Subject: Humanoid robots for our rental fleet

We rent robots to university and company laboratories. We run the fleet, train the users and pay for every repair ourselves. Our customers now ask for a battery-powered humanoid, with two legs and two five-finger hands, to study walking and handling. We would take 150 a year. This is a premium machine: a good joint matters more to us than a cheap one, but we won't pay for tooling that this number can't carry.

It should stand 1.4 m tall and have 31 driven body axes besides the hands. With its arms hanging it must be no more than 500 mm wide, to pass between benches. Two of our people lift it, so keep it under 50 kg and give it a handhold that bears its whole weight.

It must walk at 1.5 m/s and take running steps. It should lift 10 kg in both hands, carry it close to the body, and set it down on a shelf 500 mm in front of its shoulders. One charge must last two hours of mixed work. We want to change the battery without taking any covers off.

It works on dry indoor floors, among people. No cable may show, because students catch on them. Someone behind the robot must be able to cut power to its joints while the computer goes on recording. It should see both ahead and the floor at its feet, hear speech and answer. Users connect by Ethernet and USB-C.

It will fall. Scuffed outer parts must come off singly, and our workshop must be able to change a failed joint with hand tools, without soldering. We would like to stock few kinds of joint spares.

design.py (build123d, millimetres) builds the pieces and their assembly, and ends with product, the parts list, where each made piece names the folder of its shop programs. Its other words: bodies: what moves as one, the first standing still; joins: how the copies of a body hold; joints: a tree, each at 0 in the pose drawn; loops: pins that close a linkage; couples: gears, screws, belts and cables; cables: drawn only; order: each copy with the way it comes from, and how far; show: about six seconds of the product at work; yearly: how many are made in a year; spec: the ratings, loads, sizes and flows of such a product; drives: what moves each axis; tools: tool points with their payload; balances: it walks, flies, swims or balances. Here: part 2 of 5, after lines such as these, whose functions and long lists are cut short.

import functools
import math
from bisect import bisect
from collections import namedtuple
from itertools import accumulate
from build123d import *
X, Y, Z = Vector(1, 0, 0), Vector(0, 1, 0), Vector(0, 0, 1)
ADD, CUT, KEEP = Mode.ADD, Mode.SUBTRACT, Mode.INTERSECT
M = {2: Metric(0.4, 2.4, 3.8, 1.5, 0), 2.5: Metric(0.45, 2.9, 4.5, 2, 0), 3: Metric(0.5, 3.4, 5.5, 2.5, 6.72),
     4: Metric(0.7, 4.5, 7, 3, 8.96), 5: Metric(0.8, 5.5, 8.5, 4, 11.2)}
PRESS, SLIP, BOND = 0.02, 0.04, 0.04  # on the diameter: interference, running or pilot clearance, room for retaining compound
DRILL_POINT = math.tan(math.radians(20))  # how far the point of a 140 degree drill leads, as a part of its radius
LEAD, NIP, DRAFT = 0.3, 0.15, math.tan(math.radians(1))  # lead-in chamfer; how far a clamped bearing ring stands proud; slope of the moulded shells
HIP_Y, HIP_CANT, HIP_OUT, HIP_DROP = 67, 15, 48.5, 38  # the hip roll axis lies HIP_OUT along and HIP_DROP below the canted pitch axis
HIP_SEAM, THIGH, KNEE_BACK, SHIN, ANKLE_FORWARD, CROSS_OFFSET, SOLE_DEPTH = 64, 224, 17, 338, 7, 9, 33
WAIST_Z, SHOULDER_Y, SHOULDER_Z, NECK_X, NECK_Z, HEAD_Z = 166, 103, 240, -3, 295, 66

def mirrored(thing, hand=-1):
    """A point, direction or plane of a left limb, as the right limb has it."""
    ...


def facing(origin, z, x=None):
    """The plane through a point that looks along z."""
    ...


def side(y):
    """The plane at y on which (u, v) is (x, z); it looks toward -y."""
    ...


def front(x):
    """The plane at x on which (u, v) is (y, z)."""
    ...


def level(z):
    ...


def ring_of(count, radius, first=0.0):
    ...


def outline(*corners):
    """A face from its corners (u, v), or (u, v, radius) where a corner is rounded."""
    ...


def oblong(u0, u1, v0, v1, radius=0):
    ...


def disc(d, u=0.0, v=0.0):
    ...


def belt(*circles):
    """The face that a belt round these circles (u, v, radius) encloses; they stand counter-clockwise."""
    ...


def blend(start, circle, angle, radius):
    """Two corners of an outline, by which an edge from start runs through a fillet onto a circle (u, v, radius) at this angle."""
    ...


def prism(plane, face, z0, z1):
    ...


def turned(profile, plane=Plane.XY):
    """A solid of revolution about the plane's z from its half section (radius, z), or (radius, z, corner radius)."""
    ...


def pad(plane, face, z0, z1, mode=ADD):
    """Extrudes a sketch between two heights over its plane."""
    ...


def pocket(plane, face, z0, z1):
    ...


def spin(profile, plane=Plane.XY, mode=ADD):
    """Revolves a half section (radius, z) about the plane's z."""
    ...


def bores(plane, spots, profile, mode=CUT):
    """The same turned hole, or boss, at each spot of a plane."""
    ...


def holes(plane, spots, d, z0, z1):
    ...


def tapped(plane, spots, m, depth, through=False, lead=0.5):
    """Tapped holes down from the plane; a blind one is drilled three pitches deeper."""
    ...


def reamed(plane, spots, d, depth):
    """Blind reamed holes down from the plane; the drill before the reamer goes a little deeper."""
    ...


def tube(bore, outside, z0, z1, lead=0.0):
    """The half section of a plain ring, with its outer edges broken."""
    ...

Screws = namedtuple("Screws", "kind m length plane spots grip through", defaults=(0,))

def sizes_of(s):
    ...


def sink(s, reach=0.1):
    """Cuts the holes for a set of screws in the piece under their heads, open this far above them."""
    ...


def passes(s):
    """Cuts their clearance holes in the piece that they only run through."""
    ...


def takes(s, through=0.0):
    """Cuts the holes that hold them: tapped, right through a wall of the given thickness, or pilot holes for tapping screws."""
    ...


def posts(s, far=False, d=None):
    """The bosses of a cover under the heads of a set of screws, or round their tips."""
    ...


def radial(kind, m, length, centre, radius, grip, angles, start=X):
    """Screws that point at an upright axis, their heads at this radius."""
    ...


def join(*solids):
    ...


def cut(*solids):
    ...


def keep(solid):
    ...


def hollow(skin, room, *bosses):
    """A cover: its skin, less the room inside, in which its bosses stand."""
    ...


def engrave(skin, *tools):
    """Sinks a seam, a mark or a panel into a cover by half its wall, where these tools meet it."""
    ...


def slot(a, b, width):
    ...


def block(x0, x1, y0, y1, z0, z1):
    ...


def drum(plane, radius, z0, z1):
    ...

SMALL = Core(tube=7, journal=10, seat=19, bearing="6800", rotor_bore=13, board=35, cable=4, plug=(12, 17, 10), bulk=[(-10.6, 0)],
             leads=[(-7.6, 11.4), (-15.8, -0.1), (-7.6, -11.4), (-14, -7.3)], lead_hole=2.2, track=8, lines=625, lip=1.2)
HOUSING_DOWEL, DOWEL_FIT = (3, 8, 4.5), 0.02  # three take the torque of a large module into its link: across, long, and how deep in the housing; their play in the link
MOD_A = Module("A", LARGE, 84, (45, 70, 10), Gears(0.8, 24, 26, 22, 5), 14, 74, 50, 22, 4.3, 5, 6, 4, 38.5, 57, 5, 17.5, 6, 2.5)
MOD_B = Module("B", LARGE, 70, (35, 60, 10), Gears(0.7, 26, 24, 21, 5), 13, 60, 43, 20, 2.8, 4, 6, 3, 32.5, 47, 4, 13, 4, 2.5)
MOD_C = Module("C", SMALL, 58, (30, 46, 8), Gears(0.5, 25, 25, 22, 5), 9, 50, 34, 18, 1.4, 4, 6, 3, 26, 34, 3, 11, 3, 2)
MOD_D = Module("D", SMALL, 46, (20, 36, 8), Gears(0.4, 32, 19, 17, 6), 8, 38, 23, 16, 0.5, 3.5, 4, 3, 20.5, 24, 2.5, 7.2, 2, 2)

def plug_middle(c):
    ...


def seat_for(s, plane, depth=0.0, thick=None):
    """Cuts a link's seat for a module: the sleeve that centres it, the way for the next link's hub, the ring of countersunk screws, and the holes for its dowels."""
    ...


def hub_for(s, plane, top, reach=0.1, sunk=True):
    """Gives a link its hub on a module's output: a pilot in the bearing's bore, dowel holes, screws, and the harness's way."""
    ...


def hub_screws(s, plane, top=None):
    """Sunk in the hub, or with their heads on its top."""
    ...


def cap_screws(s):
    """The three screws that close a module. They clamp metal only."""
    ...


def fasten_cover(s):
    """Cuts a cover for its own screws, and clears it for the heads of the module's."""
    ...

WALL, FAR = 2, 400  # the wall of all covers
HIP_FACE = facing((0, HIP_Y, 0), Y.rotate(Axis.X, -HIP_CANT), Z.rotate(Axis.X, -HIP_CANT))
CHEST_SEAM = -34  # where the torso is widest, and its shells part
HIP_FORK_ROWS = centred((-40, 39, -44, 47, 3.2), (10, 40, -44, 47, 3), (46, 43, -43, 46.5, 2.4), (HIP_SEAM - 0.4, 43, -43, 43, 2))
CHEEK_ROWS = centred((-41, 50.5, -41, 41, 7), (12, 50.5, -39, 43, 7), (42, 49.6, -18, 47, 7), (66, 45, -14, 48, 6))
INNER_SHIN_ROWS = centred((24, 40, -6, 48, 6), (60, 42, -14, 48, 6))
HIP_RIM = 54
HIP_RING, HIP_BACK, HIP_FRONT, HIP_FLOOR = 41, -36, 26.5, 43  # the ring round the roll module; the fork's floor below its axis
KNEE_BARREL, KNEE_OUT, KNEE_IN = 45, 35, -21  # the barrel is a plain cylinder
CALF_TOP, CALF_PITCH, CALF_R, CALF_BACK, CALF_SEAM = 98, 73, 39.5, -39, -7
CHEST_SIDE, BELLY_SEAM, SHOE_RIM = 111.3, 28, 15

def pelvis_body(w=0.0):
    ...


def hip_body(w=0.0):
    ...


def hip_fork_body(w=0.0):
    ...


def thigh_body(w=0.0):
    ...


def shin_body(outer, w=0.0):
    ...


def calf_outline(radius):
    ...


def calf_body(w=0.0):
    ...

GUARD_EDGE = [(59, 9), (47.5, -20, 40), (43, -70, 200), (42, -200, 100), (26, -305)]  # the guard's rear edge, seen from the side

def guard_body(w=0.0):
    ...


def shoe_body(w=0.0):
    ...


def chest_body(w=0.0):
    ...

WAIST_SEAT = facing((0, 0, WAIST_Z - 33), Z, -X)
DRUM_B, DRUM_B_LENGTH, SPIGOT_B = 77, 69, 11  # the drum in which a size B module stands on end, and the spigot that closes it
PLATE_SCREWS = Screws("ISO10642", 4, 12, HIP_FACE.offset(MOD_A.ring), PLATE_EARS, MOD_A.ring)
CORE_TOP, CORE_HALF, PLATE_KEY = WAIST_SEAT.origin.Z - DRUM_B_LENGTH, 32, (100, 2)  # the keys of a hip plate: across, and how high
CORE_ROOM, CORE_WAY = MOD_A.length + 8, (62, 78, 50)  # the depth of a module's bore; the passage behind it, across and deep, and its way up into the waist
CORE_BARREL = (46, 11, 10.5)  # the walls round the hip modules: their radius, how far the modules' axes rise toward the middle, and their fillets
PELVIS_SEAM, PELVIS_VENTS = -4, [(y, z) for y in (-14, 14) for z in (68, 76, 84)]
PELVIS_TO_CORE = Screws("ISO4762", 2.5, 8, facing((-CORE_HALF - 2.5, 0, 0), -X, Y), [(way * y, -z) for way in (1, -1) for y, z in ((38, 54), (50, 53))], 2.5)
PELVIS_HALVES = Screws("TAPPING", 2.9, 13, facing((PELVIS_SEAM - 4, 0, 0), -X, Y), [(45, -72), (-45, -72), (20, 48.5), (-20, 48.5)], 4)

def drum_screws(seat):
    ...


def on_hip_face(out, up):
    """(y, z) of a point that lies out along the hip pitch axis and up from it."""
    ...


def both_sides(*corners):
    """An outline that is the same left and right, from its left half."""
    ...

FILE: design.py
def make_pelvis_core():  # one barrel round both hip modules, on which the waist drum stands
    radius, rise, root = CORE_BARREL
    face = both_sides((18, -34), on_hip_face(0, -41), on_hip_face(0, 42), (40, CORE_TOP))
    with BuildPart() as part:
        with BuildSketch() as section:
            add([belt((0, 0, radius), (0, rise, radius)), oblong(-CORE_HALF, CORE_HALF, -60, CORE_TOP)])
            fillet([v for v in section.vertices() if abs(abs(v.X) - CORE_HALF) < 0.01 and -59 < v.Y < CORE_TOP - 1], root)
        pad(side(0), section.face(), -99, 99)
        keep(prism(front(0), face, -60, 60))
        pad(Plane.XY, disc(2 * MOD_B.r), CORE_TOP - 3, CORE_TOP + SPIGOT_B)
        holes(Plane.XY, [(0, 0)], CORE_WAY[2], 20, CORE_TOP + SPIGOT_B + 1)
        for plate in (HIP_FACE, mirrored(HIP_FACE)):
            bores(plate, [(0, 0)], [(MOD_A.d / 2 + 0.3, 1), (MOD_A.d / 2 + 0.3, -CORE_ROOM), (CORE_WAY[0] / 2, -CORE_ROOM), (CORE_WAY[0] / 2, -CORE_WAY[1])])
            for way in (1, -1):
                pocket(plate, oblong(-60, 60, *sorted((way * CORE_HALF, way * 60))), -PLATE_KEY[1] - 0.2, 1)  # for the plate's keys
            takes(PLATE_SCREWS._replace(plane=plate.offset(MOD_A.ring)))
        for screw in drum_screws(WAIST_SEAT):
            takes(screw, through=11)
        takes(PELVIS_TO_CORE)
    return part.part


@functools.cache
def pelvis_shell():
    with BuildPart() as part:
        hollow(pelvis_body(), pelvis_body(WALL), *posts(PELVIS_TO_CORE), *posts(PELVIS_HALVES, d=8), *posts(PELVIS_HALVES, True, 7))
        cut(*(drum(face, MOD_A.d / 2 + 0.3, -20, 10) for face in (HIP_FACE, mirrored(HIP_FACE))), drum(Plane.XY, DRUM_B / 2 + 0.3, CORE_TOP, 99))
        holes(front(0), PELVIS_VENTS, 3.5, -70, -20)
        holes(front(0), [(way * 70, 46) for way in (1, -1)], 5, -70, -15)
        for face in (HIP_FACE, mirrored(HIP_FACE)):
            holes(face, ring_of(12, HIP_RIM - 7, 15), 3, MOD_A.ring, MOD_A.ring + 3)  # round the rim
        sink(PELVIS_TO_CORE, 40)
        sink(PELVIS_HALVES, 60)
        takes(PELVIS_HALVES)
    return part.part


def piece_of(shell, x0=-FAR, x1=FAR, y0=-FAR, y1=FAR, z0=-FAR, z1=FAR):
    """The part of a shell that lies within its seams."""
    with BuildPart() as part:
        join(shell)
        keep(block(x0, x1, y0, y1, z0, z1))
    return part.part


def make_pelvis_front():
    return piece_of(pelvis_shell(), x0=PELVIS_SEAM)


def make_pelvis_back():
    return piece_of(pelvis_shell(), x1=PELVIS_SEAM)


def drum_mouth(s, plane, length):
    """The lead-in of a drum, for its module and its spigot."""
    bores(plane, [(0, 0)], [(s.d / 2, 0.8 - length), (s.d / 2 + 0.8, -length)])


def make_yaw_drum():  # bare at the waist, covered in the thigh
    with BuildPart() as part:
        spin(tube(MOD_B.hub_d, DRUM_B, -DRUM_B_LENGTH, MOD_B.ring, LEAD))
        seat_for(MOD_B, Plane.XY, DRUM_B_LENGTH)
        drum_mouth(MOD_B, Plane.XY, DRUM_B_LENGTH)
        for screw in drum_screws(Plane.XY):
            sink(screw._replace(grip=4), 1)
    return part.part


# ================================================================ hip
HIP_HUB = facing((0, 0, 0), Y, X)
HIP_SEAT = facing((22, HIP_OUT, -HIP_DROP), X, (0, -30, 38))
HIP_SLEEVE, HIP_PLATE, HIP_COVER_SEAM, HIP_LOBE = 38.5, (7.5, 13), 21, (32, -35)  # the lobe reaches this far out and down
HIP_WEB = HIP_SEAT.origin.X + MOD_B.ring
HIP_COVER_SCREWS = Screws("TAPPING", 2.2, 13, facing((HIP_COVER_SEAM - 3, 0, 0), -X, Y), [(18, -8.5), (23.5, -7)], 3, 5)  # both pass the web where it is thick, far from its loaded edge
HIP_VENTS = range(165, 206, 8)  # slits in the cap's edge, toward the thigh
HIP_CAP = [(34.6, 0), (34.6, 7.4), (41.5, 7.4), (41.5, 19), (39.5, 21), (39.5, 26), (35, 33, 8), (22, 36, 20), (18, 36), (17, 33), (0, 33)]  # radius, and height over the module's cap flange


def hip_outline(grow=0.0):
    return belt((HIP_OUT, -HIP_DROP, HIP_SLEEVE + grow), (12.5, 24, 5 + grow), (HIP_PLATE[0], 29, grow), (HIP_PLATE[0], -36, grow))


def hip_profile(grow=0.0):
    half = MOD_A.hub_d / 2 + 0.5 + grow
    return prism(side(0), outline((-half, -99), (HIP_WEB + grow, -99), (HIP_WEB + grow, half, 26), (-half, half, 27)), -FAR, 9)


SLEEVE_WAY = (MOD_A.hub_r * math.cos(math.radians(30)), -MOD_A.hub_r / 2, 19)  # x and z of two hub screws, and how far from the sleeve's middle their ways break out of it
SLEEVE_END = -21  # it leaves a wall of 1.3 behind the rear screw's way


def make_hip_bracket():  # from the hip pitch output to the sleeve of the roll module
    saddle = HIP_SEAT.origin.X - 0.7
    corner, ring = (HIP_PLATE[1], -7), (HIP_OUT, -HIP_DROP, HIP_SLEEVE)
    above = outline((*corner, 6.5), *blend(corner, ring, 123, 6.5), ring[:2], (99, -HIP_DROP), (99, 60), (HIP_PLATE[1], 60))
    with BuildPart() as part:
        pad(front(0), hip_outline(), -40, HIP_WEB)
        hub_for(MOD_A, HIP_HUB, HIP_PLATE[0] + 1, 16.5)
        sink(hub_screws(MOD_A, HIP_HUB), 90)  # the driver's way through the sleeve
        for x in (SLEEVE_WAY[0], -SLEEVE_WAY[0]):  # notches blunt the feather edges that it leaves
            for way in (1, -1):
                pocket(Plane.XY, slot((x, HIP_OUT + way * SLEEVE_WAY[2]), (x, HIP_OUT + way * (SLEEVE_WAY[2] + 4)), 7), SLEEVE_WAY[1], 5)
        keep(hip_profile())
        cut(prism(front(0), above, -99, saddle).cut(drum(HIP_SEAT, HIP_SLEEVE, -130, 0)))
        pocket(front(0), oblong(HIP_PLATE[1], 99, -99, 99), -99, SLEEVE_END)
        seat_for(MOD_B, HIP_SEAT, 60)
        passes(HIP_COVER_SCREWS)
    return part.part


@functools.cache
def hip_shell():
    with BuildPart() as part:
        hollow(hip_body(), hip_body(WALL), *posts(HIP_COVER_SCREWS, d=7), *posts(HIP_COVER_SCREWS, True, 7))
        cut(drum(HIP_SEAT, MOD_B.d / 2 + 0.3, -70, 10), prism(front(0), hip_outline(0.2), HIP_COVER_SEAM, HIP_FRONT) & hip_profile(0.6),
            prism(front(0), hip_outline(0.2), -29, HIP_COVER_SEAM) & block(-99, 99, 0, HIP_PLATE[1] + 0.2, -99, 99))
        sink(HIP_COVER_SCREWS, 60)
        takes(HIP_COVER_SCREWS)
    return part.part


def make_hip_cover():
    with BuildPart() as part:
        join(hip_shell())
        cut(block(HIP_COVER_SEAM, FAR, -FAR, HIP_LOBE[0] + SEAM, HIP_LOBE[1] - SEAM, FAR), prism(front(0), hip_outline(0.2), HIP_COVER_SEAM, FAR))
    return part.part


def make_hip_lobe():
    return piece_of(hip_shell(), x0=HIP_COVER_SEAM, y1=HIP_LOBE[0], z0=HIP_LOBE[1])


def make_hip_cap():
    """Drawn on the module: it lies on the cap's flange, and goes on over the lead once that is plugged in."""
    base = cap_screws(MOD_B).plane
    with BuildPart() as part:
        spin([(29.7, 0), *HIP_CAP, (0, 31), (18.5, 31), (19.5, 34), (22, 34), (34, 30.5, 4), (37.5, 25), (37.5, 9.4), (29.7, 9.4)], base)
        join(*(drum(Plane(base.location * Pos(*spot)), 4.2, 8, 34) & turned([(0, 0), *HIP_CAP], base) for spot in MOD_B.cover_spots))
        pocket(base, oblong(25, 45, -4, 4), 0, 6.5)
        for angle in HIP_VENTS:
            pocket(Plane(base.location * Rot(0, 0, angle)), slot((33, 0), (36, 0), 1.6), 27, 40)
        fasten_cover(MOD_B)
    return part.part


# ================================================================ hip fork
HIP_FORK_HUB = facing((HIP_SEAT.origin.X, 0, 0), X, -Z)
HIP_YAW_HUB = facing((0, 0, -HIP_SEAM), Z, X)
FORK_CHEEK, FORK_HALF, FORK_FLOOR, FORK_R, FORK_SEAM = (27, 43.5), 31, (-59, -44), 40.5, 4
FORK_FILLET, FORK_WAY = 4, (37.5, -51.5, 9.5)  # at the cheek's root; the floor of the harness's groove, the height of its tunnel, and the bore that lets a plug through
FORK_COVER_SCREWS = radial("ISO10642", 3, 8, (0, 0, -53), 42.6, 2.1, (68, -68, 150, -150))


def make_hip_fork():  # a cheek on the roll output and a floor on the yaw output
    (inner, outer), (low, top), r = FORK_CHEEK, FORK_FLOOR, FORK_FILLET
    root = outline((inner - r - 1, top), (inner, top, r), (inner, 60), (60, 60), (60, top - r), (inner - r - 1, top - r))
    with BuildPart() as part:
        pad(side(0), root, -FORK_R, FORK_R)
        keep(prism(front(0), belt((0, 0, FORK_HALF - 3), (-FORK_HALF - 2, top - r, 0), (FORK_HALF + 2, top - r, 0)), 0, 60))
        pad(Plane.XY, oblong(-60, 60, -60, 60), top - r, top)
        keep(prism(Plane.XY, belt((0, 0, FORK_R), (outer - FORK_R, 0, FORK_R)), -60, 60))
        pad(Plane.XY, disc(2 * FORK_R), low, top - r)
        hub_for(MOD_B, HIP_FORK_HUB, inner - HIP_FORK_HUB.origin.X, 18)
        hub_for(MOD_B, HIP_YAW_HUB, top - HIP_YAW_HUB.origin.Z)
        pocket(front(0), slot((0, 0), (0, FORK_WAY[1]), 6.4), FORK_WAY[0], 50)  # the harness runs down the cheek, and through the floor's neutral plane
        pocket(front(0), slot((0, top - 3.2), (0, FORK_WAY[1]), 6.4), FORK_WAY[0] - 3, 50)
        holes(front(0), [(0, FORK_WAY[1])], FORK_WAY[2], 0, 50)
        for screw in FORK_COVER_SCREWS:
            takes(screw)
    return part.part


@functools.cache
def hip_fork_shell():
    with BuildPart() as part:
        hollow(hip_fork_body(), hip_fork_body(WALL), *(p for s in FORK_COVER_SCREWS for p in posts(s)))
        pocket(front(0), slot((-11, -38), (11, -38), 1.2), HIP_FORK_ROWS[2][4] - 1.3, 60)  # the groove across the cheek
        holes(side(0), [(FORK_SEAM - 6, 6 - HIP_SEAM)], 2.5, -60, 60)
        for screw in FORK_COVER_SCREWS:
            sink(screw, 5)
    return part.part


def make_hip_fork_cheek():
    return piece_of(hip_fork_shell(), x0=FORK_SEAM)


def make_hip_fork_skirt():
    return piece_of(hip_fork_shell(), x1=FORK_SEAM)


# ================================================================ thigh
HIP_YAW_SEAT = facing((0, 0, 0), Z, -Y)
KNEE_SEAT = facing((-KNEE_BACK, 30, -THIGH), Y, Z)
THIGH_TOP, THIGH_BEAM, THIGH_WEB = HIP_YAW_SEAT.origin.Z - DRUM_B_LENGTH, (-14, 20), (0, 4)
THIGH_SCREWS = Screws("TAPPING", 2.9, 19, facing((0, THIGH_WEB[0] - 4, 0), -Y, X), [(8, -87), (-14, -102)], 4, 4)
HATCH, KNEE_SLITS = (-45, 5, -170, -114), (41, (0, 10, 20), 2.2, 1.5)  # back, front, bottom, top; how far behind the barrel's foot, where across it, width and depth
KNEE_CAP = [(43.5, 0), (43.5, 4.4), (38.5, 5), (38.5, 15), (37, 15), (37, 17.5), (38.5, 17.5), (38.5, 23, 1), (35, 27, 2), (0, 27.5)]  # radius, and height over the module's cap flange
KNEE_VENTS = [(29, 50, 95), (29, 102, 147), (29, 154, 206), (29, 213, 258), (29, 265, 290), (21, 55, 130), (21, 140, 220), (21, 230, 280)]  # radius, from, to


def make_thigh_frame():  # an I-beam from the yaw drum to the knee barrel
    floor = THIGH_TOP - 9
    with BuildPart() as part:
        spin([(0, floor), (DRUM_B / 2, floor), (DRUM_B / 2, THIGH_TOP), (MOD_B.r, THIGH_TOP), (MOD_B.r, THIGH_TOP + SPIGOT_B), (25, THIGH_TOP + SPIGOT_B), (25, THIGH_TOP - 4), (0, THIGH_TOP - 4)])
        knee = (-KNEE_BACK, -THIGH, KNEE_BARREL)
        pad(side(0), outline((-32.8, floor + 1), (-32.8, floor), (-25.5, floor, 6.5), (-22, -130, 60), *blend((-22, -130), knee, 98, 6.5), knee[:2],
                             *blend((35, -150), knee, 22, 8)[::-1], (35, -150, 150), (25.5, floor, 6.5), (32.8, floor), (32.8, floor + 1)), -THIGH_BEAM[1], -THIGH_BEAM[0])
        pad(KNEE_SEAT, disc(2 * KNEE_BARREL), KNEE_IN - KNEE_SEAT.origin.Y, 1)
        pad(KNEE_SEAT, disc(2 * KNEE_BARREL - 1), 1, MOD_A.ring)  # the step at the barrel's outer end
        seat_for(MOD_A, KNEE_SEAT, 60)
        angle, places, width, depth = KNEE_SLITS
        for y in places:
            pocket(facing((-KNEE_BACK, y, -THIGH), -Z.rotate(Axis.Y, angle), Y), oblong(-width / 2, width / 2, -20, 20), KNEE_BARREL - depth, KNEE_BARREL + 1)
        bay = outline((-20.5, floor - 4, 6.5), (-17, -130, 30), (-8, -174, 6.5), (21, -182, 6.5), (29, -150, 60), (22, floor - 4, 6.5))
        pocket(side(0), bay, -THIGH_WEB[0], 30)
        pocket(side(0), bay, -30, -THIGH_WEB[1])
        holes(Plane.XY, [(0, -19)], 9, floor - 0.1, THIGH_TOP)  # harness
        for screw in drum_screws(HIP_YAW_SEAT):
            takes(screw, through=11)
        passes(THIGH_SCREWS)
    return part.part


@functools.cache
def thigh_shell():  # the hatch on the inner side is a sunk panel
    with BuildPart() as part:
        hollow(thigh_body(), thigh_body(WALL), *posts(THIGH_SCREWS), *posts(THIGH_SCREWS, True))
        engrave(thigh_body, prism(side(0), oblong(*HATCH, 4), 22, 60))
        holes(side(0), [(HATCH[0] + 21, HATCH[2] + 14)], 3, 22, 60)
        cut(drum(KNEE_SEAT, KNEE_BARREL + 0.3, -99, 40))
        sink(THIGH_SCREWS, 60)
        takes(THIGH_SCREWS)
    return part.part


def make_thigh_cover(outer):
    return piece_of(thigh_shell(), y0=0) if outer else piece_of(thigh_shell(), y1=0)


def make_knee_cap():
    base = cap_screws(MOD_A).plane
    with BuildPart() as part:
        spin([(0, 0), *KNEE_CAP], base)
        pad(base, belt((0, 0, 15), (41, -11, 2.5), (41, 11, 2.5)), 0, 29)  # the hood over the harness
        spin([(0, 0), (35, 0), (35, 22.5), (33, 25), (0, 25.5)], base, CUT)
        pocket(base, oblong(25, 50, -4, 4), 0, 6.5)
        for way in (X.rotate(Axis.Z, angle) for angle in (150, 160)):
            holes(facing(base.from_local_coords(way * 35 + Z * 10), base.from_local_coords(way) - base.origin), [(0, 0)], 2.5, -1, 5)
        pocket(facing(base.from_local_coords((0, 0, 10)), base.from_local_coords(X.rotate(Axis.Z, 212)) - base.origin, base.z_dir), slot((0, -11), (0, 11), 2), 30, 40)
        for radius, a, b in KNEE_VENTS:
            with BuildSketch(base.offset(20)) as vent:
                SlotArc(Edge.make_circle(radius, start_angle=a, end_angle=b), 1.8)
            extrude(vent.sketch, amount=10, mode=CUT)
        fasten_cover(MOD_A)
    return part.part


# ================================================================ shin and ankle
KNEE_HUB = facing((0, KNEE_SEAT.origin.Y, 0), Y, (22, 0, -19))
CALF_FRONT, CALF_REAR, CALF_SLEEVE, CALF_WAY = 22, -4, 38.5, (30, -CALF_TOP - CALF_PITCH / 2)
ANKLE_SEATS = [facing((CALF_FRONT, 0, -z), X, (0, CALF_WAY[0], CALF_WAY[1] + z)) for z in (CALF_TOP, CALF_TOP + CALF_PITCH)]
PIN, BUSH, CROSS_HALF, LUG, SIDE_PLAY = 8, (10, 6), (13.9, 9), 7, 0.1  # both crosses: pin, bush (outside, length), half length and width with the bushes' flanges
BUSH_FLANGE, BUSH_PLAY = (13, 1), 0.09  # the bore closes by 0.02 as it is pressed in, and the pin is m6: 0.05 is left
PRONG, PRONG_R = 6.4, 9
CRANK, WAIST_CRANK, CRANK_FACE, CRANK_TOP, CRANK_BOSS = 27, 31, 4.5, 10.5, 13.5  # radius at the ankle and at the waist; the arm's two faces and its boss over the module's front
BALL, BALL_HALF, BALL_LAND, BALL_NECK, BALL_COLLAR = 16, 7.5, 2.5, 11, 13  # a rod end's ball: its collar's face and the land under the bolt's head from the centre; it tilts 28 degrees
BOLT, BOLT_HEAD, BOLT_SOCKET, BOLT_SEAT = 8, (10.8, 5, 5), 3.5, 1.5  # the ball's bolt; its head across and high, and its key; the socket's depth; how deep its plain shank sits in crank or lug
EYE, EYE_HALF, SHANK, NUT, ROD_D, ROD_M = 21, 2.5, 23, 3.2, 9, 6
BOLT_IN_CRANK, BOLT_IN_LUG = 19, 23  # the lengths of the M8 bolts that clamp the balls to steel and to aluminium
ANKLE_BALL, ANKLE_RODS, WAIST_ROD = (29, 22.5, 3), (244, 171), 76
SHIN_SCREWS = Screws("TAPPING", 2.9, 16, facing((0, -6, 0), -Y, X), [(6, -236), (6, -290)], 4, 4)
SHIN_TOP_SCREWS = Screws("TAPPING", 2.2, 9.5, facing((0, -3, 0), -Y, X), [(38.6, -52)], 3)
CALF_SCREWS = Screws("ISO4762", 2.5, 8, facing((CALF_REAR - 2.5, 0, 0), -X, Y), [(-29, -CALF_WAY[1])], 2.5)
GUARD_SCREWS = [Screws("ISO4762", 2.5, 8, facing((CALF_FRONT + MOD_B.ring + 2.5, 0, 0), X, Y), [(0, -212)], 2.5),
                Screws("ISO4762", 2.5, 8, facing((CALF_FRONT + MOD_B.ring + 2.5, 0, 0), X, Y), [(12, -60)], 2.5)]
SHIN_OPEN, SHIN_CATCH = 42, (6, 16, -57, -44)  # forward of this the guard takes over from the side covers; the sunk catch under the knee cap: back, front, bottom, top
SHIN_RIB = (35, 34.5, -122)  # it carries the cheek on past the upper module's seat: its front, its inner face and its foot

def make_shin_frame():  # knee cheek, seats of both ankle modules and the ankle fork in one piece
    face, low, prong, hub = CALF_FRONT + MOD_B.ring, -CALF_TOP - CALF_PITCH, CROSS_HALF[1] + SIDE_PLAY + PRONG, MOD_A.hub_d / 2 + 1.5
    R, neck = CALF_SLEEVE, -KNEE_BARREL - 3.5
    with BuildPart() as part:
        pad(front(0), outline((36, 40), (36, neck, 6.5), (8, neck - 2, 6), (-R, -74, 25), (-R, low - 19, 30), (-18, low - 48, 30), (-prong, -290, 200), (-prong, -SHIN - 20),
                              (prong, -SHIN - 20), (prong, -290, 200), (18, low - 48, 30), (R, low - 19, 30), (R, -78, 60), (45.5, -38, 60), (45.5, 40)), -40, 40)
        keep(prism(side(0), outline((-hub, hub, hub), (-hub, -14, 20), (-8, -41, 20), (CALF_REAR, -64, 20), (CALF_REAR, low - 70), (ANKLE_FORWARD - PRONG_R, -SHIN - PRONG_R, PRONG_R - 1),
                                    (ANKLE_FORWARD + PRONG_R, -SHIN - PRONG_R, PRONG_R - 1), (20, -262, 60), (face, low - 50, 30), (face, SHIN_RIB[2] - 16, 12), (SHIN_RIB[0], SHIN_RIB[2], 12),
                                    (SHIN_RIB[0], -38, 30), (hub, -4, 10), (hub, hub, hub)), -60, 60))
        pocket(front(0), oblong(-60, SHIN_RIB[1], low, neck + 1), face, 60)
        hub_for(MOD_A, KNEE_HUB, 10, 7)
        pocket(KNEE_HUB, slot((0, 0), (50, 0), 6.2), 9, 20)
        for seat in ANKLE_SEATS:
            seat_for(MOD_B, seat, 40)
        holes(front(0), [CALF_WAY], 10.5, CALF_REAR - 1, 30)
        pocket(front(0), oblong(-prong + PRONG, prong - PRONG, -SHIN - 30, 26 - SHIN, 6), -20, 40)
        bay = outline((0, -226, 4), (0, -302, 4), (13, -302, 4), (17, -226, 4))
        pocket(side(0), bay, 2, 30)
        pocket(side(0), bay, -30, -2)
        holes(side(0), [(ANKLE_FORWARD, -SHIN)], BUSH[0], -20, 20)
        passes(SHIN_SCREWS)
        takes(CALF_SCREWS)
        for screws in GUARD_SCREWS:
            takes(screws)
    return part.part


def make_shin_cover(outer):
    with BuildPart() as part:
        hollow(shin_body(outer), shin_body(outer, WALL), *posts(SHIN_SCREWS, outer, 7.5), *posts(SHIN_TOP_SCREWS, outer, 6.6))
        keep(block(-FAR, FAR, 0, FAR, -FAR, FAR) if outer else block(-FAR, FAR, -FAR, 0, -FAR, FAR))
        cut(drum(side(0), KNEE_BARREL + 1.2, -KNEE_OUT - 0.8, 99), prism(front(0), calf_outline(CALF_R + 0.2), -60, CALF_SEAM + 0.2),
            prism(side(0), outline((SHIN_OPEN + 3, 20), (SHIN_OPEN, -60), (SHIN_OPEN - 1, -196), (CALF_FRONT + 4.5, -217), (CALF_FRONT + 1.5, -232), (CALF_FRONT + 1.5, -254), (30, -268), (70, -268), (70, 20)), -60, 60))
        cut(block(-30, 40, -13, 13, -SHIN - 9, 26 - SHIN), block(CALF_FRONT + 6, 70, -38, 38, -226, -60), block(25, 70, -36.5, 36.5, -38, 0))
        pocket(side(0), outline((12, -SHIN), (13.5, 34 - SHIN, 4), (40, 44 - SHIN), (40, -SHIN)), -30, 30)  # for the foot's lug and the rod ends
        holes(side(0), [(-8, -217)], 3, -60, 60)
        if outer:
            pocket(side(0), slot((0, -28), (7, -28), 1.2), -60, 1.2 - CHEEK_ROWS[0][2])  # the mark under the knee
        else:
            pocket(side(0), oblong(*SHIN_CATCH, 1), INNER_SHIN_ROWS[1][2] - 1, 60)
        for screws in (SHIN_SCREWS, SHIN_TOP_SCREWS):
            takes(screws) if outer else sink(screws, 60)
    return part.part


def make_calf_pod():
    screws = CALF_SCREWS
    with BuildPart() as part:
        hollow(calf_body(), calf_body(WALL))
        holes(front(0), [(0, -CALF_TOP), (0, -CALF_TOP - CALF_PITCH)], 38, CALF_BACK + WALL - 0.9, CALF_BACK + WALL + 1)  # room for the drivers' capacitors
        join(*(post & block(CALF_BACK + 8, 9, -99, 99, -FAR, 0) for post in posts(screws)), drum(screws.plane.shift_origin(screws.plane.from_local_coords(screws.spots[0])), 4, 12, screws.plane.origin.X - CALF_BACK - 1))
        sink(screws, 60)
    return part.part


def make_shin_guard():
    with BuildPart() as part:
        hollow(guard_body(), guard_body(WALL))
        keep(prism(side(0), outline(*GUARD_EDGE, (90, GUARD_EDGE[-1][1]), (90, GUARD_EDGE[0][1])), -99, 99))
        holes(side(0), [(43.5, -226)], 3, -60, 60)
        for screws in GUARD_SCREWS:
            join(posts(screws)[0] & guard_body(WALL / 2))
            sink(screws, 60)
    return part.part


def make_cross(span):
    """The block of a universal joint, about its pitch pin; the roll pin runs beneath. It runs between the flanges of four bushes."""
    long, half = CROSS_HALF[0] - BUSH_FLANGE[1], span - BUSH_FLANGE[1]
    with BuildPart() as part:
        pad(side(0), outline((-long, -CROSS_OFFSET - 7), (long, -CROSS_OFFSET - 7), (long, -3), (4.5, 7, 6), (-4.5, 7, 6), (-long, -3)), -half, half)
        if span > CROSS_HALF[1]:
            keep(prism(front(0), both_sides((7, -CROSS_OFFSET - 7), (half, -7), (half, 8)), -20, 20))
        holes(side(0), [(0, 0)], PIN - PRESS, -30, 30)
        holes(front(0), [(0, -CROSS_OFFSET)], PIN - PRESS, -30, 30)
    return part.part


def make_bush():
    bore, R = (PIN + BUSH_PLAY) / 2, BUSH[0] / 2 + PRESS
    with BuildPart() as part:
        spin([(bore + LEAD, -BUSH_FLANGE[1]), (BUSH_FLANGE[0] / 2, -BUSH_FLANGE[1]), (BUSH_FLANGE[0] / 2, 0), (R, 0), (R, BUSH[1] - LEAD), (R - LEAD, BUSH[1]),
              (bore + LEAD, BUSH[1]), (bore, BUSH[1] - LEAD), (bore, LEAD - BUSH_FLANGE[1])])
    return part.part


def make_ball_bolt(length):
    """A fitted bolt, whose head lies sunk in a rod end's ball. Tightened to 22 N m, it clamps the collar to crank or lug with 15 kN; its plain shank takes the shear."""
    across, high, key = BOLT_HEAD
    with BuildPart() as part:
        spin([(0, -length), (BOLT / 2 - 0.7, -length), (BOLT / 2, 0.7 - length), (BOLT / 2, 0), (across / 2, 0), (across / 2, high - 1), (across / 2 - 1, high),
              (key / 2, high), (key / 2, high - BOLT_SOCKET), (0, high - BOLT_SOCKET - key / 2 * DRILL_POINT)])  # the socket is drilled, then broached
        pocket(Plane.XY, outline(*ring_of(6, key / math.sqrt(3))), high - BOLT_SOCKET, high)
    return part.part


def bolt_seat(face):
    """Reams the mouth of a ball bolt's thread for its shank."""
    holes(face, [(0, 0)], BOLT + DOWEL_FIT, -BOLT_SEAT, 0.1)


def crank_pin(radius):
    return Plane((radius, 0, CRANK_BOSS))


def make_crank(radius):  # swings under the shin guard, or low in the chest
    with BuildPart() as part:
        pad(Plane.XY, belt((0, 0, MOD_B.hub_d / 2), (radius, 0, 7)), CRANK_FACE, CRANK_TOP)
        pad(Plane.XY, disc(BALL_COLLAR + 0.5, radius), CRANK_TOP, CRANK_BOSS)
        hub_for(MOD_B, Plane.XY, CRANK_TOP)
        pocket(Plane.XY, oblong(-30, 8, -30, 30), CRANK_TOP - 3.3, CRANK_TOP)  # the other rod passes here
        holes(crank_pin(radius), [(0, 0)], BOLT, CRANK_FACE - CRANK_BOSS - 1, 1)  # tapped M8
        bolt_seat(crank_pin(radius))
    return part.part


ROD_THREAD = (SHANK - 10, SHANK + 6)  # from and to, measured from the ball


def make_rod(length):
    """A rod for this distance between its balls, with a thread for a rod end and its nut at each end. The long one buckles at 11.7 kN, three times its module's peak."""
    (a, b), r, R = ROD_THREAD, ROD_M / 2, ROD_D / 2
    with BuildPart() as part:
        spin([(0, a), (r - 0.6, a), (r, a + 0.6), (r, b), (R, b + R - r), (R, length - b - R + r), (r, length - b), (r, length - a - 0.6), (r - 0.6, length - a), (0, length - a)])
    return part.part


def make_rod_eye():
    with BuildPart() as part:
        pad(front(0), disc(EYE), -EYE_HALF, EYE_HALF)
        spin([(0, EYE / 2 - 1.5), (EYE_HALF - 0.1, EYE / 2 - 1.5), (4.8, 13.5), (4.8, SHANK), (ROD_M / 2, SHANK), (ROD_M / 2, ROD_THREAD[0] - 1), (0, ROD_THREAD[0] - 1)])
        Sphere(BALL / 2 + 0.02, mode=CUT)
    return part.part


def make_rod_ball():
    with BuildPart() as part:
        Sphere(BALL / 2)
        keep(block(-BALL, BALL, -BALL, BALL, -BALL_HALF, 5.4))
        pad(Plane.XY, disc(BALL_NECK), -BALL_HALF, 0)
        pad(Plane.XY, disc(BALL_COLLAR), -BALL_HALF, 0.8 - BALL_HALF)  # the collar stays seated up to 33 N m, and takes the bending off the bolt
        holes(Plane.XY, [(0, 0)], BOLT + DOWEL_FIT, -9, 9)
        holes(Plane.XY, [(0, 0)], BOLT_HEAD[0] + 0.2, BALL_LAND, 9)
    return part.part


def make_nut():
    with BuildPart() as part:
        pad(Plane.XY, outline(*ring_of(6, 10 / math.sqrt(3))), 0, NUT)
        holes(Plane.XY, [(0, 0)], ROD_M, -1, NUT + 1)
    return part.part


def make_pin(length, d=PIN):
    with BuildPart() as part:
        spin([(0, 0), (0.45 * d, 0), (d / 2, d / 8), (d / 2, length - d / 8), (0.45 * d, length), (0, length)])
    return part.part


# ================================================================ foot
FOOT_PLATE, FOOT_RIB, SHOE_SEAM = (-26, -21), 6, -6
FOOT_BALLS = [facing((ANKLE_BALL[0], way * (ANKLE_BALL[1] - BALL_HALF), ANKLE_BALL[2]), way * Y, X) for way in (-1, 1)]
SHOE_SCREWS = Screws("TAPPING", 2.9, 9.5, facing((0, 0, FOOT_PLATE[0] + 2.6), -Z, X), [(-40, 16), (-40, -16), (62, 24), (62, -24)], 2.4)
SOLE_LINE = [(-80, -14), (5, -16, 80), (48, -25, 80), (150, -25)]
# The shin guard dips into the shoe as the toes rise: pitch and roll at the limit; the room for the guard's front, half width, corner and foot, from the ankle.
TOES_UP, SHOE_MOUTH = [(50, 0), (38, 17), (38, -17)], (45.5, 35.5, 10, 30.5)
TREAD, TREAD_PITCH = (3, 1.5), 21


def foot_outline(grow=0.0):
    return outline(*((x + math.copysign(grow, x), y + math.copysign(grow, y), r) for x, y, r in (
        (-51, -23, 18), (80, -35, 60), (128, -20, 16), (128, 20, 16), (80, 35, 60), (-51, 23, 18))))


def make_foot_plate():  # with the lugs for the roll pin and both rod ends, and two ribs that run out to the toe
    lug, top, (x, y, z) = CROSS_HALF[0] + SIDE_PLAY, FOOT_PLATE[1], ANKLE_BALL
    half, nose = y - BALL_HALF, x + 7
    with BuildPart() as part:
        pad(Plane.XY, foot_outline(), *FOOT_PLATE)
        pad(side(0), outline((-34, top), (118, top), (118, top + 1), (56, -10, 60), (nose, -7, 6.5), (nose, z + 7, 6.5), (x - 3, z + 7, 6), (lug, 7), (lug, -15, 6.5), (-28, -15), (-34, top + 1)), -half, half)
        pad(front(0), belt((0, 0, 8), (-8, top, 0), (8, top, 0)), -lug - LUG, -lug)
        pocket(Plane.XY, oblong(nose + 1, 130, FOOT_RIB - half, half - FOOT_RIB, 6.5), top, 0)
        for way in (1, -1):  # the shin's prongs pass here as the toes rise
            pocket(Plane.XY, oblong(lug - 5, lug + 6, *sorted((way * BUSH_FLANGE[0] / 2, way * 25)), 3.2), 1, 20)
        reamed(facing((-30, 0, 0), -X), [(0, 0)], BUSH[0], 30 + lug + BUSH[1] + 0.5)
        holes(front(0), [(0, -3)], 2.2, lug, 60)  # for a drift, to drive the roll pin out
        holes(side(0), [(x, z)], BOLT, -y, y)  # tapped M8
        for face in FOOT_BALLS:
            bolt_seat(face)
        sink(SHOE_SCREWS, 3)
    return part.part


def below_sole_line():
    return prism(side(0), outline(*SOLE_LINE, (150, -60), (-80, -60)), -60, 60)


def tread_grooves():  # the grooves run out at both edges; the wells through which the shoe's screws are reached
    grooves = [prism(Plane.XY, slot((x, -46), (x, 46), TREAD[0]), -SOLE_DEPTH - 1, TREAD[1] - SOLE_DEPTH) for x in range(-30, 120, TREAD_PITCH)]
    return grooves + [turned([(0, -SOLE_DEPTH - 1), (3.4, -SOLE_DEPTH - 1), (3.2, FOOT_PLATE[0]), (0, FOOT_PLATE[0])], Plane((*spot, 0))) for spot in SHOE_SCREWS.spots]


def sole_pocket():
    return prism(Plane.XY, foot_outline(0.2), FOOT_PLATE[0], 30)


def make_sole():
    with BuildPart() as part:
        join(shoe_body())
        keep(below_sole_line())
        cut(sole_pocket(), *tread_grooves())
    return part.part


@functools.cache
def shoe_shell():  # the seam between heel and vamp lets them close round the ankle
    with BuildPart() as part:
        hollow(shoe_body(), shoe_body(WALL))
        cut(below_sole_line().translate((0, 0, 0.1)))
        reach, half, corner, foot = SHOE_MOUTH
        for pitch, roll in TOES_UP:
            pocket(Plane(Rot(roll, 0, 0) * Pos(0, 0, CROSS_OFFSET) * Rot(0, pitch, 0)), oblong(-5, reach, -half, half, corner), foot + 2.5 * bool(roll), 99)
        for x, v in SHOE_SCREWS.spots:
            rib = (-13, -6) if x < 0 else (FOOT_PLATE[1] + 1, -13)
            join(drum(Plane((x, -v, 0)), 3.5, FOOT_PLATE[1], rib[1] + 0.5), prism(Plane.XY, slot((x, -v), (x, -3 * v), 3), *rib) & shoe_body(WALL / 2))
        takes(SHOE_SCREWS)
    return part.part


def make_shoe_vamp():
    return piece_of(shoe_shell(), x0=SHOE_SEAM)


def make_shoe_heel():
    return piece_of(shoe_shell(), x1=SHOE_SEAM)


# ================================================================ waist
YOKE_HUB = facing((0, 0, WAIST_SEAT.origin.Z - WAIST_Z), Z, -X)
YOKE_DISC, YOKE_R, WAIST_RING, WAIST_HALF, WAIST_BALL = (-28, -20), 40, (-47, 43), 19.4, (31, 22, -4)
YOKE_BALLS = [facing((WAIST_BALL[0], way * (WAIST_BALL[1] - BALL_HALF), WAIST_BALL[2]), way * Y, X) for way in (1, -1)]
WAIST_RING_SCREWS = radial("ISO10642", 3, 8, (0, 0, sum(YOKE_DISC) / 2), WAIST_RING[1] - 0.3, 2.7, (66, 90, 114, 180, 246, 270, 294))
WAIST_FRONT, WAIST_DRIVES, WAIST_BAR, WAIST_HORN = 18, (50, 60), (99, 112, 78), (-19, 65)  # the horns reach back along the rails
WAIST_SEATS = [facing((WAIST_FRONT, way * WAIST_DRIVES[0], WAIST_DRIVES[1]), X, (0, -way, 0)) for way in (1, -1)]


def make_yoke():
    prong, (x, y, z) = WAIST_HALF + SIDE_PLAY, WAIST_BALL
    with BuildPart() as part:
        pad(Plane.XY, disc(2 * YOKE_R - SLIP), *YOKE_DISC)
        hub_for(MOD_B, YOKE_HUB, YOKE_DISC[1] - YOKE_HUB.origin.Z)
        for start in (prong, -prong - PRONG):
            pad(side(0), belt((0, 0, PRONG_R), (-13, -14, 0), (-13, YOKE_DISC[1], 0), (13, YOKE_DISC[1], 0), (13, -14, 0)), start, start + PRONG)
        pad(side(0), outline((x - 7, YOKE_DISC[1]), (x + 6.2, YOKE_DISC[1]), (x + 6.2, z + 7, 6), (x - 7, z + 7, 7)), BALL_HALF - y, y - BALL_HALF)
        holes(side(0), [(x, z)], BOLT, -y, y)  # tapped M8
        for face in YOKE_BALLS:
            bolt_seat(face)
        holes(side(0), [(0, 0)], BUSH[0], -30, 30)
        pocket(Plane.XY, slot((0, 0), (-14, 0), 12), YOKE_DISC[1] - 4, YOKE_DISC[1] + 1)
        for screw in WAIST_RING_SCREWS:
            takes(screw)
    return part.part


def make_waist_ring():
    with BuildPart() as part:
        spin(tube(2 * YOKE_R, 2 * WAIST_RING[1], WAIST_RING[0], YOKE_DISC[1] + 1, 1))
        for screw in WAIST_RING_SCREWS:
            sink(screw._replace(grip=4), 1)
        middle = WAIST_RING[0] + 11
        pocket(front(0), oblong(-20, 20, -60, 0), WAIST_RING[1] - 1.3, 50)  # the flat in front, with holes for the pins that set the waist to zero
        holes(front(0), [(y, middle) for y in (-6, 6)], 2.2, 30, 50)
        holes(front(0), [(0, middle)], 3.4, 30, 50)
        for y in (-28, 28):
            pocket(front(0), slot((y, middle - 3.5), (y, middle + 3.5), 3.2), 20, 50)
    return part.part


# ================================================================ torso, inside
SPINE, RAIL, RAIL_BACK, RAIL_Z = (32, 38), (WAIST_BAR[2], WAIST_BAR[2] + 6), -60, (98, 204)
SHOULDER_SEAT = facing((0, SHOULDER_Y, SHOULDER_Z), Y, -Z)
NECK_SEAT = facing((NECK_X, 0, NECK_Z), Z, -X)
MOUNT, MOUNT_R, NECK_MOUNT = (87, 107), 32, (256, 272)


def through_spine(m, length, spots):
    return Screws("ISO4762", m, length, facing((SPINE[1], 0, 0), X, Y), spots, SPINE[1] - SPINE[0])


# Waist frame, spine and rails close a box: the rails take the torso's pitch in their own plane.
LAP = sum(WAIST_BAR[:2]) / 2
SPINE_TO_WAIST = through_spine(5, 16, [(y, LAP) for y in (-60, -20, 20, 60)])
RAIL_TO_WAIST = Screws("ISO10642", 5, 16, facing((0, RAIL[1], LAP), Y, X), [(x, 0) for x in (-13, 6, 22)], RAIL[1] - RAIL[0])
SPINE_TO_RAIL = through_spine(3, 14, [(sum(RAIL) / 2, z) for z in (118, 172, 196)])
SPINE_TO_MOUNT = through_spine(4, 12, [(y, SHOULDER_Z + z) for y in (91, 99) for z in (-16, 16)])
SPINE_TO_NECK = through_spine(4, 12, [(y, sum(NECK_MOUNT) / 2) for y in (-12, 12)])
SPINE_DOWEL = (4, 8, 3)  # across, long, and proud of the spine's back
WAIST_DOWELS, MOUNT_DOWELS, NECK_DOWELS = [(y, LAP) for y in (-40, 40)], [(95, SHOULDER_Z + z) for z in (-11, 11)], [(y, sum(NECK_MOUNT) / 2) for y in (-5, 5)]
SPINE_DOWELS = WAIST_DOWELS + NECK_DOWELS + [(way * y, z) for way in (1, -1) for y, z in MOUNT_DOWELS]
CHEST_SCREWS = Screws("ISO4762", 3, 12, facing((SPINE[0], 0, 0), -X, Y), [(y, -z) for y in (-88, 88) for z in (174, 198)], SPINE[1] - SPINE[0])
PILLAR, INSERT = (22, 5.5, 6, 8), (4, 6)  # the chest stands on four hexagon pillars: length, across flats, stud and thread; the inserts that take the studs, across and long
CHEST_FEET = CHEST_SCREWS.plane.offset(-CHEST_SCREWS.grip - PILLAR[0])
CHEST_BOSS = (6.2, 1, 7)  # across; its ribs' thickness, and their reach from its axis
BACK_SCREWS = Screws("ISO4762", 3, 10, facing((RAIL_BACK - 3, 0, 0), -X, Y), [(way * sum(RAIL) / 2, -z) for way in (1, -1) for z in (108, 196)], 3)
BATTERY = (-86, -23, 74, 100, 222)  # back, front, half width, bottom, top: two banks of thirteen 21700 cells lie across it in rows of 4, 5 and 4, under their protection board
LATCH, BAY_PLAY, BAY_EARS = (-45, -64, 15, 0.8), 0.3, (124, 183)  # the battery's latch: its root, its catch, half width and barb
BATTERY_LUG = (86.5, 153.5, 13)  # a metal lug on each side of the pack: how far out, its middle and its height
BATTERY_SCREWS = Screws("ISO4762", 4, 14, facing((RAIL_BACK - 8, 0, 0), -X, Y), [(way * sum(RAIL) / 2, -BATTERY_LUG[1]) for way in (1, -1)], 8)
SOCKET_FLOAT, RUNNER = 0.8, (52, 64)  # the pack's play round its socket, which its contacts take up; where it slides on the bay's floor
BAY_SCREWS = Screws("ISO4762", 3, 12, facing((RAIL_BACK - 5, 0, 0), -X, Y), [(way * sum(RAIL) / 2, -z) for way in (1, -1) for z in BAY_EARS], 5)
SOCKET, SOCKET_SIZE = facing((BATTERY[1] + 6, 0, 213), X, Y), (32, 10, 14, 9)  # under its flange; across, high, and how far it reaches back and forward
SOCKET_SCREWS = Screws("TAPPING", 2.2, 6.5, SOCKET.offset(2), [(-21, 0), (21, 0)], 2)
COMPUTER, FINS = (-20, 50, 116, 203), (30, 2.5, 1.7)  # back, half width, bottom, top; depth, pitch and gap of its fins
COMPUTER_SCREWS = through_spine(3, 12, [(y, z) for y in (-44, 44) for z in (122, 197)])
FAN, FAN_AT, DUCT_WALL = (50, 15, 40), (5, 140), 1.5  # size, thickness, hole spacing
FAN_SCREWS = Screws("TAPPING", 4.2, 16, facing((FAN_AT[0], RAIL[1] + WALL, FAN_AT[1]), Y, X), [(u, -u) for u in (-FAN[2] / 2, FAN[2] / 2)], WALL, RAIL[1] - RAIL[0])
HOOD = (-29.5, SPINE[0] - 0.5, 84, 167)  # from back to front, and from bottom to top
RESISTOR, RESISTOR_SIZE = facing((5, RAIL[0], 184), -Y, X), (38, 25, 12)
RESISTOR_SCREWS = Screws("ISO4762", 4, 8, RESISTOR.offset(2), [(-15, 0), (15, 0)], 2)
FAN_WAY, BRAKE_WAY = (RAIL[0] - FAN[1] / 2, FAN_AT[1]), (RAIL[0] - 9, RESISTOR.origin.Z)  # (y, z) where their leads pass the spine
BOARD, BOARD_AT, STANDOFF = (110, 76, 1.6), 160, 6
BOARD_PLANE = facing((SPINE[1] + STANDOFF, 0, BOARD_AT), X, Y)
BOARD_HOLES = [(u, v) for u in (-50, 50) for v in (-33, 33)]
BOARD_SCREWS = Screws("ISO4762", 3, 12, BOARD_PLANE.offset(BOARD[2]), BOARD_HOLES, BOARD[2], STANDOFF)
# Each kind of lead has a plug of its own size, so that none fits another's socket. pitch, drill: of its two poles
Plug = namedtuple("Plug", "width depth pitch drill signals amps")
PLUG_KINDS = {"Battery": Plug(17, 9, 7.2, 3.5, 0, 100), "Leg": Plug(13, 9, 5.6, 2.4, 2, 60), "Arm": Plug(10, 8, 5, 1.6, 2, 25), "Neck": Plug(8, 7, 3.5, 1.2, 2, 10),
              "Computer": Plug(19, 9, 5, 1.4, 9, 10), "Brake": Plug(11, 6, 6, 1.8, 0, 20), "Stop": Plug(7.5, 5, 3.5, 1, 0, 1), "Fan": Plug(6, 4.5, 2, 0.8, 0, 1)}
PLUG_HIGH, PLUG_ROW = 9, 31
BOARD_PLUGS = {name: (kind, u, way * PLUG_ROW) for way, row in (
    (1, (("battery", "Battery", -22), ("right arm", "Arm", -39), ("stop", "Stop", -6), ("neck", "Neck", 5), ("computer", "Computer", 21), ("left arm", "Arm", 39))),
    (-1, (("right fan", "Fan", -41), ("brake", "Brake", -28), ("right leg", "Leg", -9), ("left leg", "Leg", 9), ("waist", "Leg", 27), ("left fan", "Fan", 41)))) for name, kind, u in row}
BELLY_SCREWS = Screws("ISO4762", 3, 8, facing((0, 0, 19), -Z, X), [(14, 70.5), (14, -70.5)], 3)
COLLAR_SCREWS = Screws("ISO4762", 2.5, 8, level(NECK_MOUNT[1] + 2.5), [(-38, 10), (-38, -10)], 2.5)
SEAM, COLLAR = 0.3, (-56, 66, 64, 54)  # gap between the shells; the collar's back, front, half width, and that of its tail
VENT_X, VENT_Z, VENT = range(-25, 26, 10), (97, 122), (19, 4)
BELLY_EYE, BELLY_EDGE = facing((64, 0, 19), (5, 0, -3), Y), [(-120, -21), (-5, -12, 90), (58, 7, 40), (120, 16)]
PANEL = facing((-82, 0, 241), -X, Y)  # stop button and sockets, sunk in the back
BACK_GATE = (-95, 0, BATTERY[3] - 8)
GRIP, GRIP_D, LIFTING_PLATE, HANDLE_UNDER = (-112, 283), 18, (38, 46), 262  # the carrying handle
SPINE_TO_HANDLE = through_spine(4, 16, [(sum(LIFTING_PLATE) / 2, z) for z in (232, 263)])
GRIP_SCREW = Screws("ISO7380", 5, 20, facing((GRIP[0], LIFTING_PLATE[1], GRIP[1]), Y, X), [(0, 0)], LIFTING_PLATE[1] - LIFTING_PLATE[0])
BELLY_HALVES = Screws("TAPPING", 2.9, 13, facing((CHEST_SEAM - 4, 0, 0), -X, Y), [(55, -13), (-55, -13)], 4)
STOP_AT, PORTS_AT, PORTS, WAIST_WAY = (0, 0), (45, 0), (36, 16), 88


def dowel_holes(spots):
    """Where a piece behind the spine takes its dowels."""
    holes(front(SPINE[0]), spots, SPINE_DOWEL[0] + 0.1, -SPINE_DOWEL[2] - 0.3, 0.1)


def make_waist_frame():  # seats of both waist modules, and the fork of the roll pin
    (y, z), face, lug, R, (low, top, half) = WAIST_DRIVES, WAIST_FRONT + MOD_B.ring, CROSS_HALF[0] + SIDE_PLAY, CALF_SLEEVE, WAIST_BAR
    with BuildPart() as part:
        pad(front(0), both_sides((8, -8, 7.5), (11, 22, 8), (74, 22), (y + R, z - 16, 30), (y + R, z + 16, 34), (half, low - 9, 6.5), (half, top)), 6, face)
        pad(front(0), both_sides((8, -8, 7.5), (11, 22), (11, 40, 5)), -lug - LUG, 6)
        pad(Plane.XY, both_sides((half, SPINE[0]), (half, WAIST_HORN[0]), (WAIST_HORN[1], WAIST_HORN[0]), (WAIST_HORN[1], 6, 6.5)).rotate(Axis.Z, -90), low, top)
        pocket(Plane.XY, oblong(-lug, lug, -20, 20), -9, 13)
        pocket(front(0), oblong(-20, 20, -9, 13), lug + LUG - 0.5, face)  # for the yoke's lug
        holes(front(0), [(0, 0)], BUSH[0], -30, 30)
        for seat in WAIST_SEATS:
            seat_for(MOD_B, seat, 13)
        holes(front(0), [(0, WAIST_WAY)], 20, 0, 40)  # leg and waist harness
        for screws in (SPINE_TO_WAIST, BELLY_SCREWS, RAIL_TO_WAIST, RAIL_TO_WAIST._replace(plane=mirrored(RAIL_TO_WAIST.plane))):
            takes(screws)
        dowel_holes(WAIST_DOWELS)
    return part.part


def flipped(screws):
    """The same screws on the robot's right."""
    return screws._replace(spots=[(-u, v) for u, v in screws.spots])


def make_spine():
    with BuildPart() as part:
        pad(front(0), both_sides((RAIL[1] + 1, WAIST_BAR[0], 4), (RAIL[1] + 1, 130, 20), (93, 160, 20), (93, 203, 6), (MOUNT[1], 213, 4), (MOUNT[1], 248, 10), (103, 262, 4), (88, 268, 10), (30, NECK_MOUNT[1], 10)), *SPINE)
        for window in (oblong(-34, 34, 122, 196, 8), oblong(-30, 30, 210, 248, 8)):
            pocket(front(0), window, *SPINE)
        for screws in (SPINE_TO_WAIST, SPINE_TO_RAIL, flipped(SPINE_TO_RAIL), SPINE_TO_MOUNT, flipped(SPINE_TO_MOUNT), SPINE_TO_HANDLE, flipped(SPINE_TO_HANDLE),
                       SPINE_TO_NECK, COMPUTER_SCREWS, CHEST_SCREWS):
            holes(screws.plane, screws.spots, sizes_of(screws).clear, -7, 1)
        holes(front(0), [(y, SHOULDER_Z - plug_middle(SMALL)) for y in (-52, 52)], 8.5, SPINE[0] - 1, SPINE[1] + 1)  # the arms' harness
        holes(front(0), [(way * FAN_WAY[0], FAN_WAY[1]) for way in (1, -1)], 8.5, SPINE[0] - 1, SPINE[1] + 1)
        holes(front(0), [(-BRAKE_WAY[0], BRAKE_WAY[1])], 13, SPINE[0] - 1, SPINE[1] + 1)
        holes(front(0), SPINE_DOWELS, SPINE_DOWEL[0] - PRESS, SPINE[0] - 1, SPINE[1] + 1)
        takes(BOARD_SCREWS, through=7)
    return part.part


def make_rail(brake=False):
    """A side wall of the torso. It carries a fan; the right one also cools the brake resistor."""
    with BuildPart() as part:
        pad(side(0), oblong(RAIL_BACK, SPINE[0], *RAIL_Z, 3), -RAIL[1], -RAIL[0])
        holes(side(0), [FAN_AT], FAN[0] - 3, -99, 0)
        pocket(side(0), oblong(RAIL_BACK + 12, HOOD[0] - 2, 116, 190, 6), -99, 0)
        passes(FAN_SCREWS)
        sink(RAIL_TO_WAIST)
        takes(SPINE_TO_RAIL)
        for screws in (BACK_SCREWS, BAY_SCREWS, BATTERY_SCREWS):
            takes(screws._replace(spots=[spot for spot in screws.spots if spot[0] > 0]))
        if brake:
            takes(RESISTOR_SCREWS, through=7)
    return part.part


def make_vent_hood():
    """Joins a fan to the slots in the chest, so that the air cannot run round inside the torso."""
    back, face, bottom, top = HOOD
    with BuildPart() as part:
        pad(side(0), oblong(*HOOD, 2), -CHEST_SIDE, -RAIL[1])
        keep(chest_body(WALL + 0.5))
        pocket(side(0), oblong(back + DUCT_WALL, face - DUCT_WALL, bottom + DUCT_WALL, top - DUCT_WALL, 1), -CHEST_SIDE, -RAIL[1] - WALL)
        holes(side(0), [FAN_AT], FAN[0] - 3, -99, 0)
        pocket(side(0), oblong(-19, 28, LAP - 6, LAP + 6, 3), -99, 0)  # the driver's way to the rail's screws
        sink(FAN_SCREWS)
    return part.part


def make_brake_resistor():
    long, wide, high = RESISTOR_SIZE
    with BuildPart() as part:
        pad(Plane.XY, oblong(-long / 2, long / 2, -wide / 2, wide / 2, 3), 0, RESISTOR_SCREWS.grip)
        pad(Plane.XY, oblong(-10.5, 10.5, -wide / 2, wide / 2, 1), RESISTOR_SCREWS.grip, high)
        holes(Plane.XY, RESISTOR_SCREWS.spots, 4.2, -1, 3)
    return part.part


def make_lifting_plate():
    """A side of the carrying handle. The same piece serves left and right."""
    (x, z), low = GRIP, HANDLE_UNDER
    with BuildPart() as part:
        pad(side(0), outline((SPINE[0], 226), (SPINE[0], 274), (5, 282, 20), (COLLAR[0] - 3, 282, 4), (-76, 292, 20), (x - 12, z + 13, 13), (x - 12, z - 12, 11), (-86, low, 30),
                             (-30, low, 60), (18, 226, 10)), -LIFTING_PLATE[1], -LIFTING_PLATE[0])
        holes(side(0), [GRIP], M[GRIP_SCREW.m].clear, -99, 0)
        takes(SPINE_TO_HANDLE)
    return part.part


def make_grip():
    with BuildPart() as part:
        pad(Plane.XY, disc(GRIP_D), -LIFTING_PLATE[0], LIFTING_PLATE[0])
        for way in (Z, -Z):
            tapped(facing(way * LIFTING_PLATE[0], way), [(0, 0)], GRIP_SCREW.m, 14)
    return part.part


def make_shoulder_mount():
    with BuildPart() as part:
        pad(side(0), belt((0, SHOULDER_Z, MOUNT_R), (SPINE[0], SHOULDER_Z - 21, 0), (SPINE[0], SHOULDER_Z + 21, 0)), -MOUNT[1], -MOUNT[0])
        seat_for(MOD_C, SHOULDER_SEAT, 20)
        takes(SPINE_TO_MOUNT)
        dowel_holes(MOUNT_DOWELS)
    return part.part


def make_neck_mount():
    with BuildPart() as part:
        pad(Plane.XY, belt((NECK_X, 0, 27), (-38, 10, 5), (-38, -10, 5)), *NECK_MOUNT)
        pad(Plane.XY, belt((NECK_X, 0, 27), (SPINE[0], -18, 0), (SPINE[0], 18, 0)), *NECK_MOUNT)
        pad(NECK_SEAT, disc(52), NECK_MOUNT[1] - NECK_Z, MOD_D.ring)
        seat_for(MOD_D, NECK_SEAT, 45)
        takes(SPINE_TO_NECK)
        dowel_holes(NECK_DOWELS)
        takes(COLLAR_SCREWS)
    return part.part


def socket_outline(grow=0.0):
    across, high = SOCKET_SIZE[0] / 2 + grow, SOCKET_SIZE[1] / 2 + grow
    return outline((-across, -high), (across, -high), (across, high - 3), (across - 3, high), (3 - across, high), (-across, high - 3))

def make_battery():
    """It slides in through the back onto its socket. Two screws clamp its lugs to the rails; the latch holds it meanwhile, and a thumb on the ledge frees it."""
    (back, face, half, bottom, top), (root, catch, wide, barb) = BATTERY, LATCH
    peak, ledge = top + BAY_PLAY + barb, top - 18
    with BuildPart() as part:
        pad(side(0), outline((back, bottom, 3), (face, bottom, 5), (face, top, 5), (back, top)), -half, half)
        pocket(Plane.XY, oblong(back, root, -wide - 0.5, wide + 0.5), top - 7, top)
        pad(side(0), outline((root, top), (catch + 6, top), (catch + 1, peak), (catch, peak), (catch, top), (back - 2.5, top, 2), (back - 2.5, ledge + 2), (back - 8, ledge + 2),
                             (back - 8, ledge), (back - 0.5, ledge), (back - 0.5, top - 2), (root, top - 2)), -wide, wide)
        out, middle, high = BATTERY_LUG
        for way in (1, -1):
            pad(Plane.XY, outline((back, way * half), (back + 4, way * out), (RAIL_BACK, way * out), (RAIL_BACK, way * half)), middle - high / 2, middle + high / 2)
        sink(BATTERY_SCREWS, 30)
        pocket(SOCKET, socket_outline(SOCKET_FLOAT), -SOCKET_SIZE[2] - 0.5, 0)
        pocket(front(0), oblong(-30, 30, bottom + 2, bottom + 12, 4), back, back + 12)  # finger hold
    return part.part
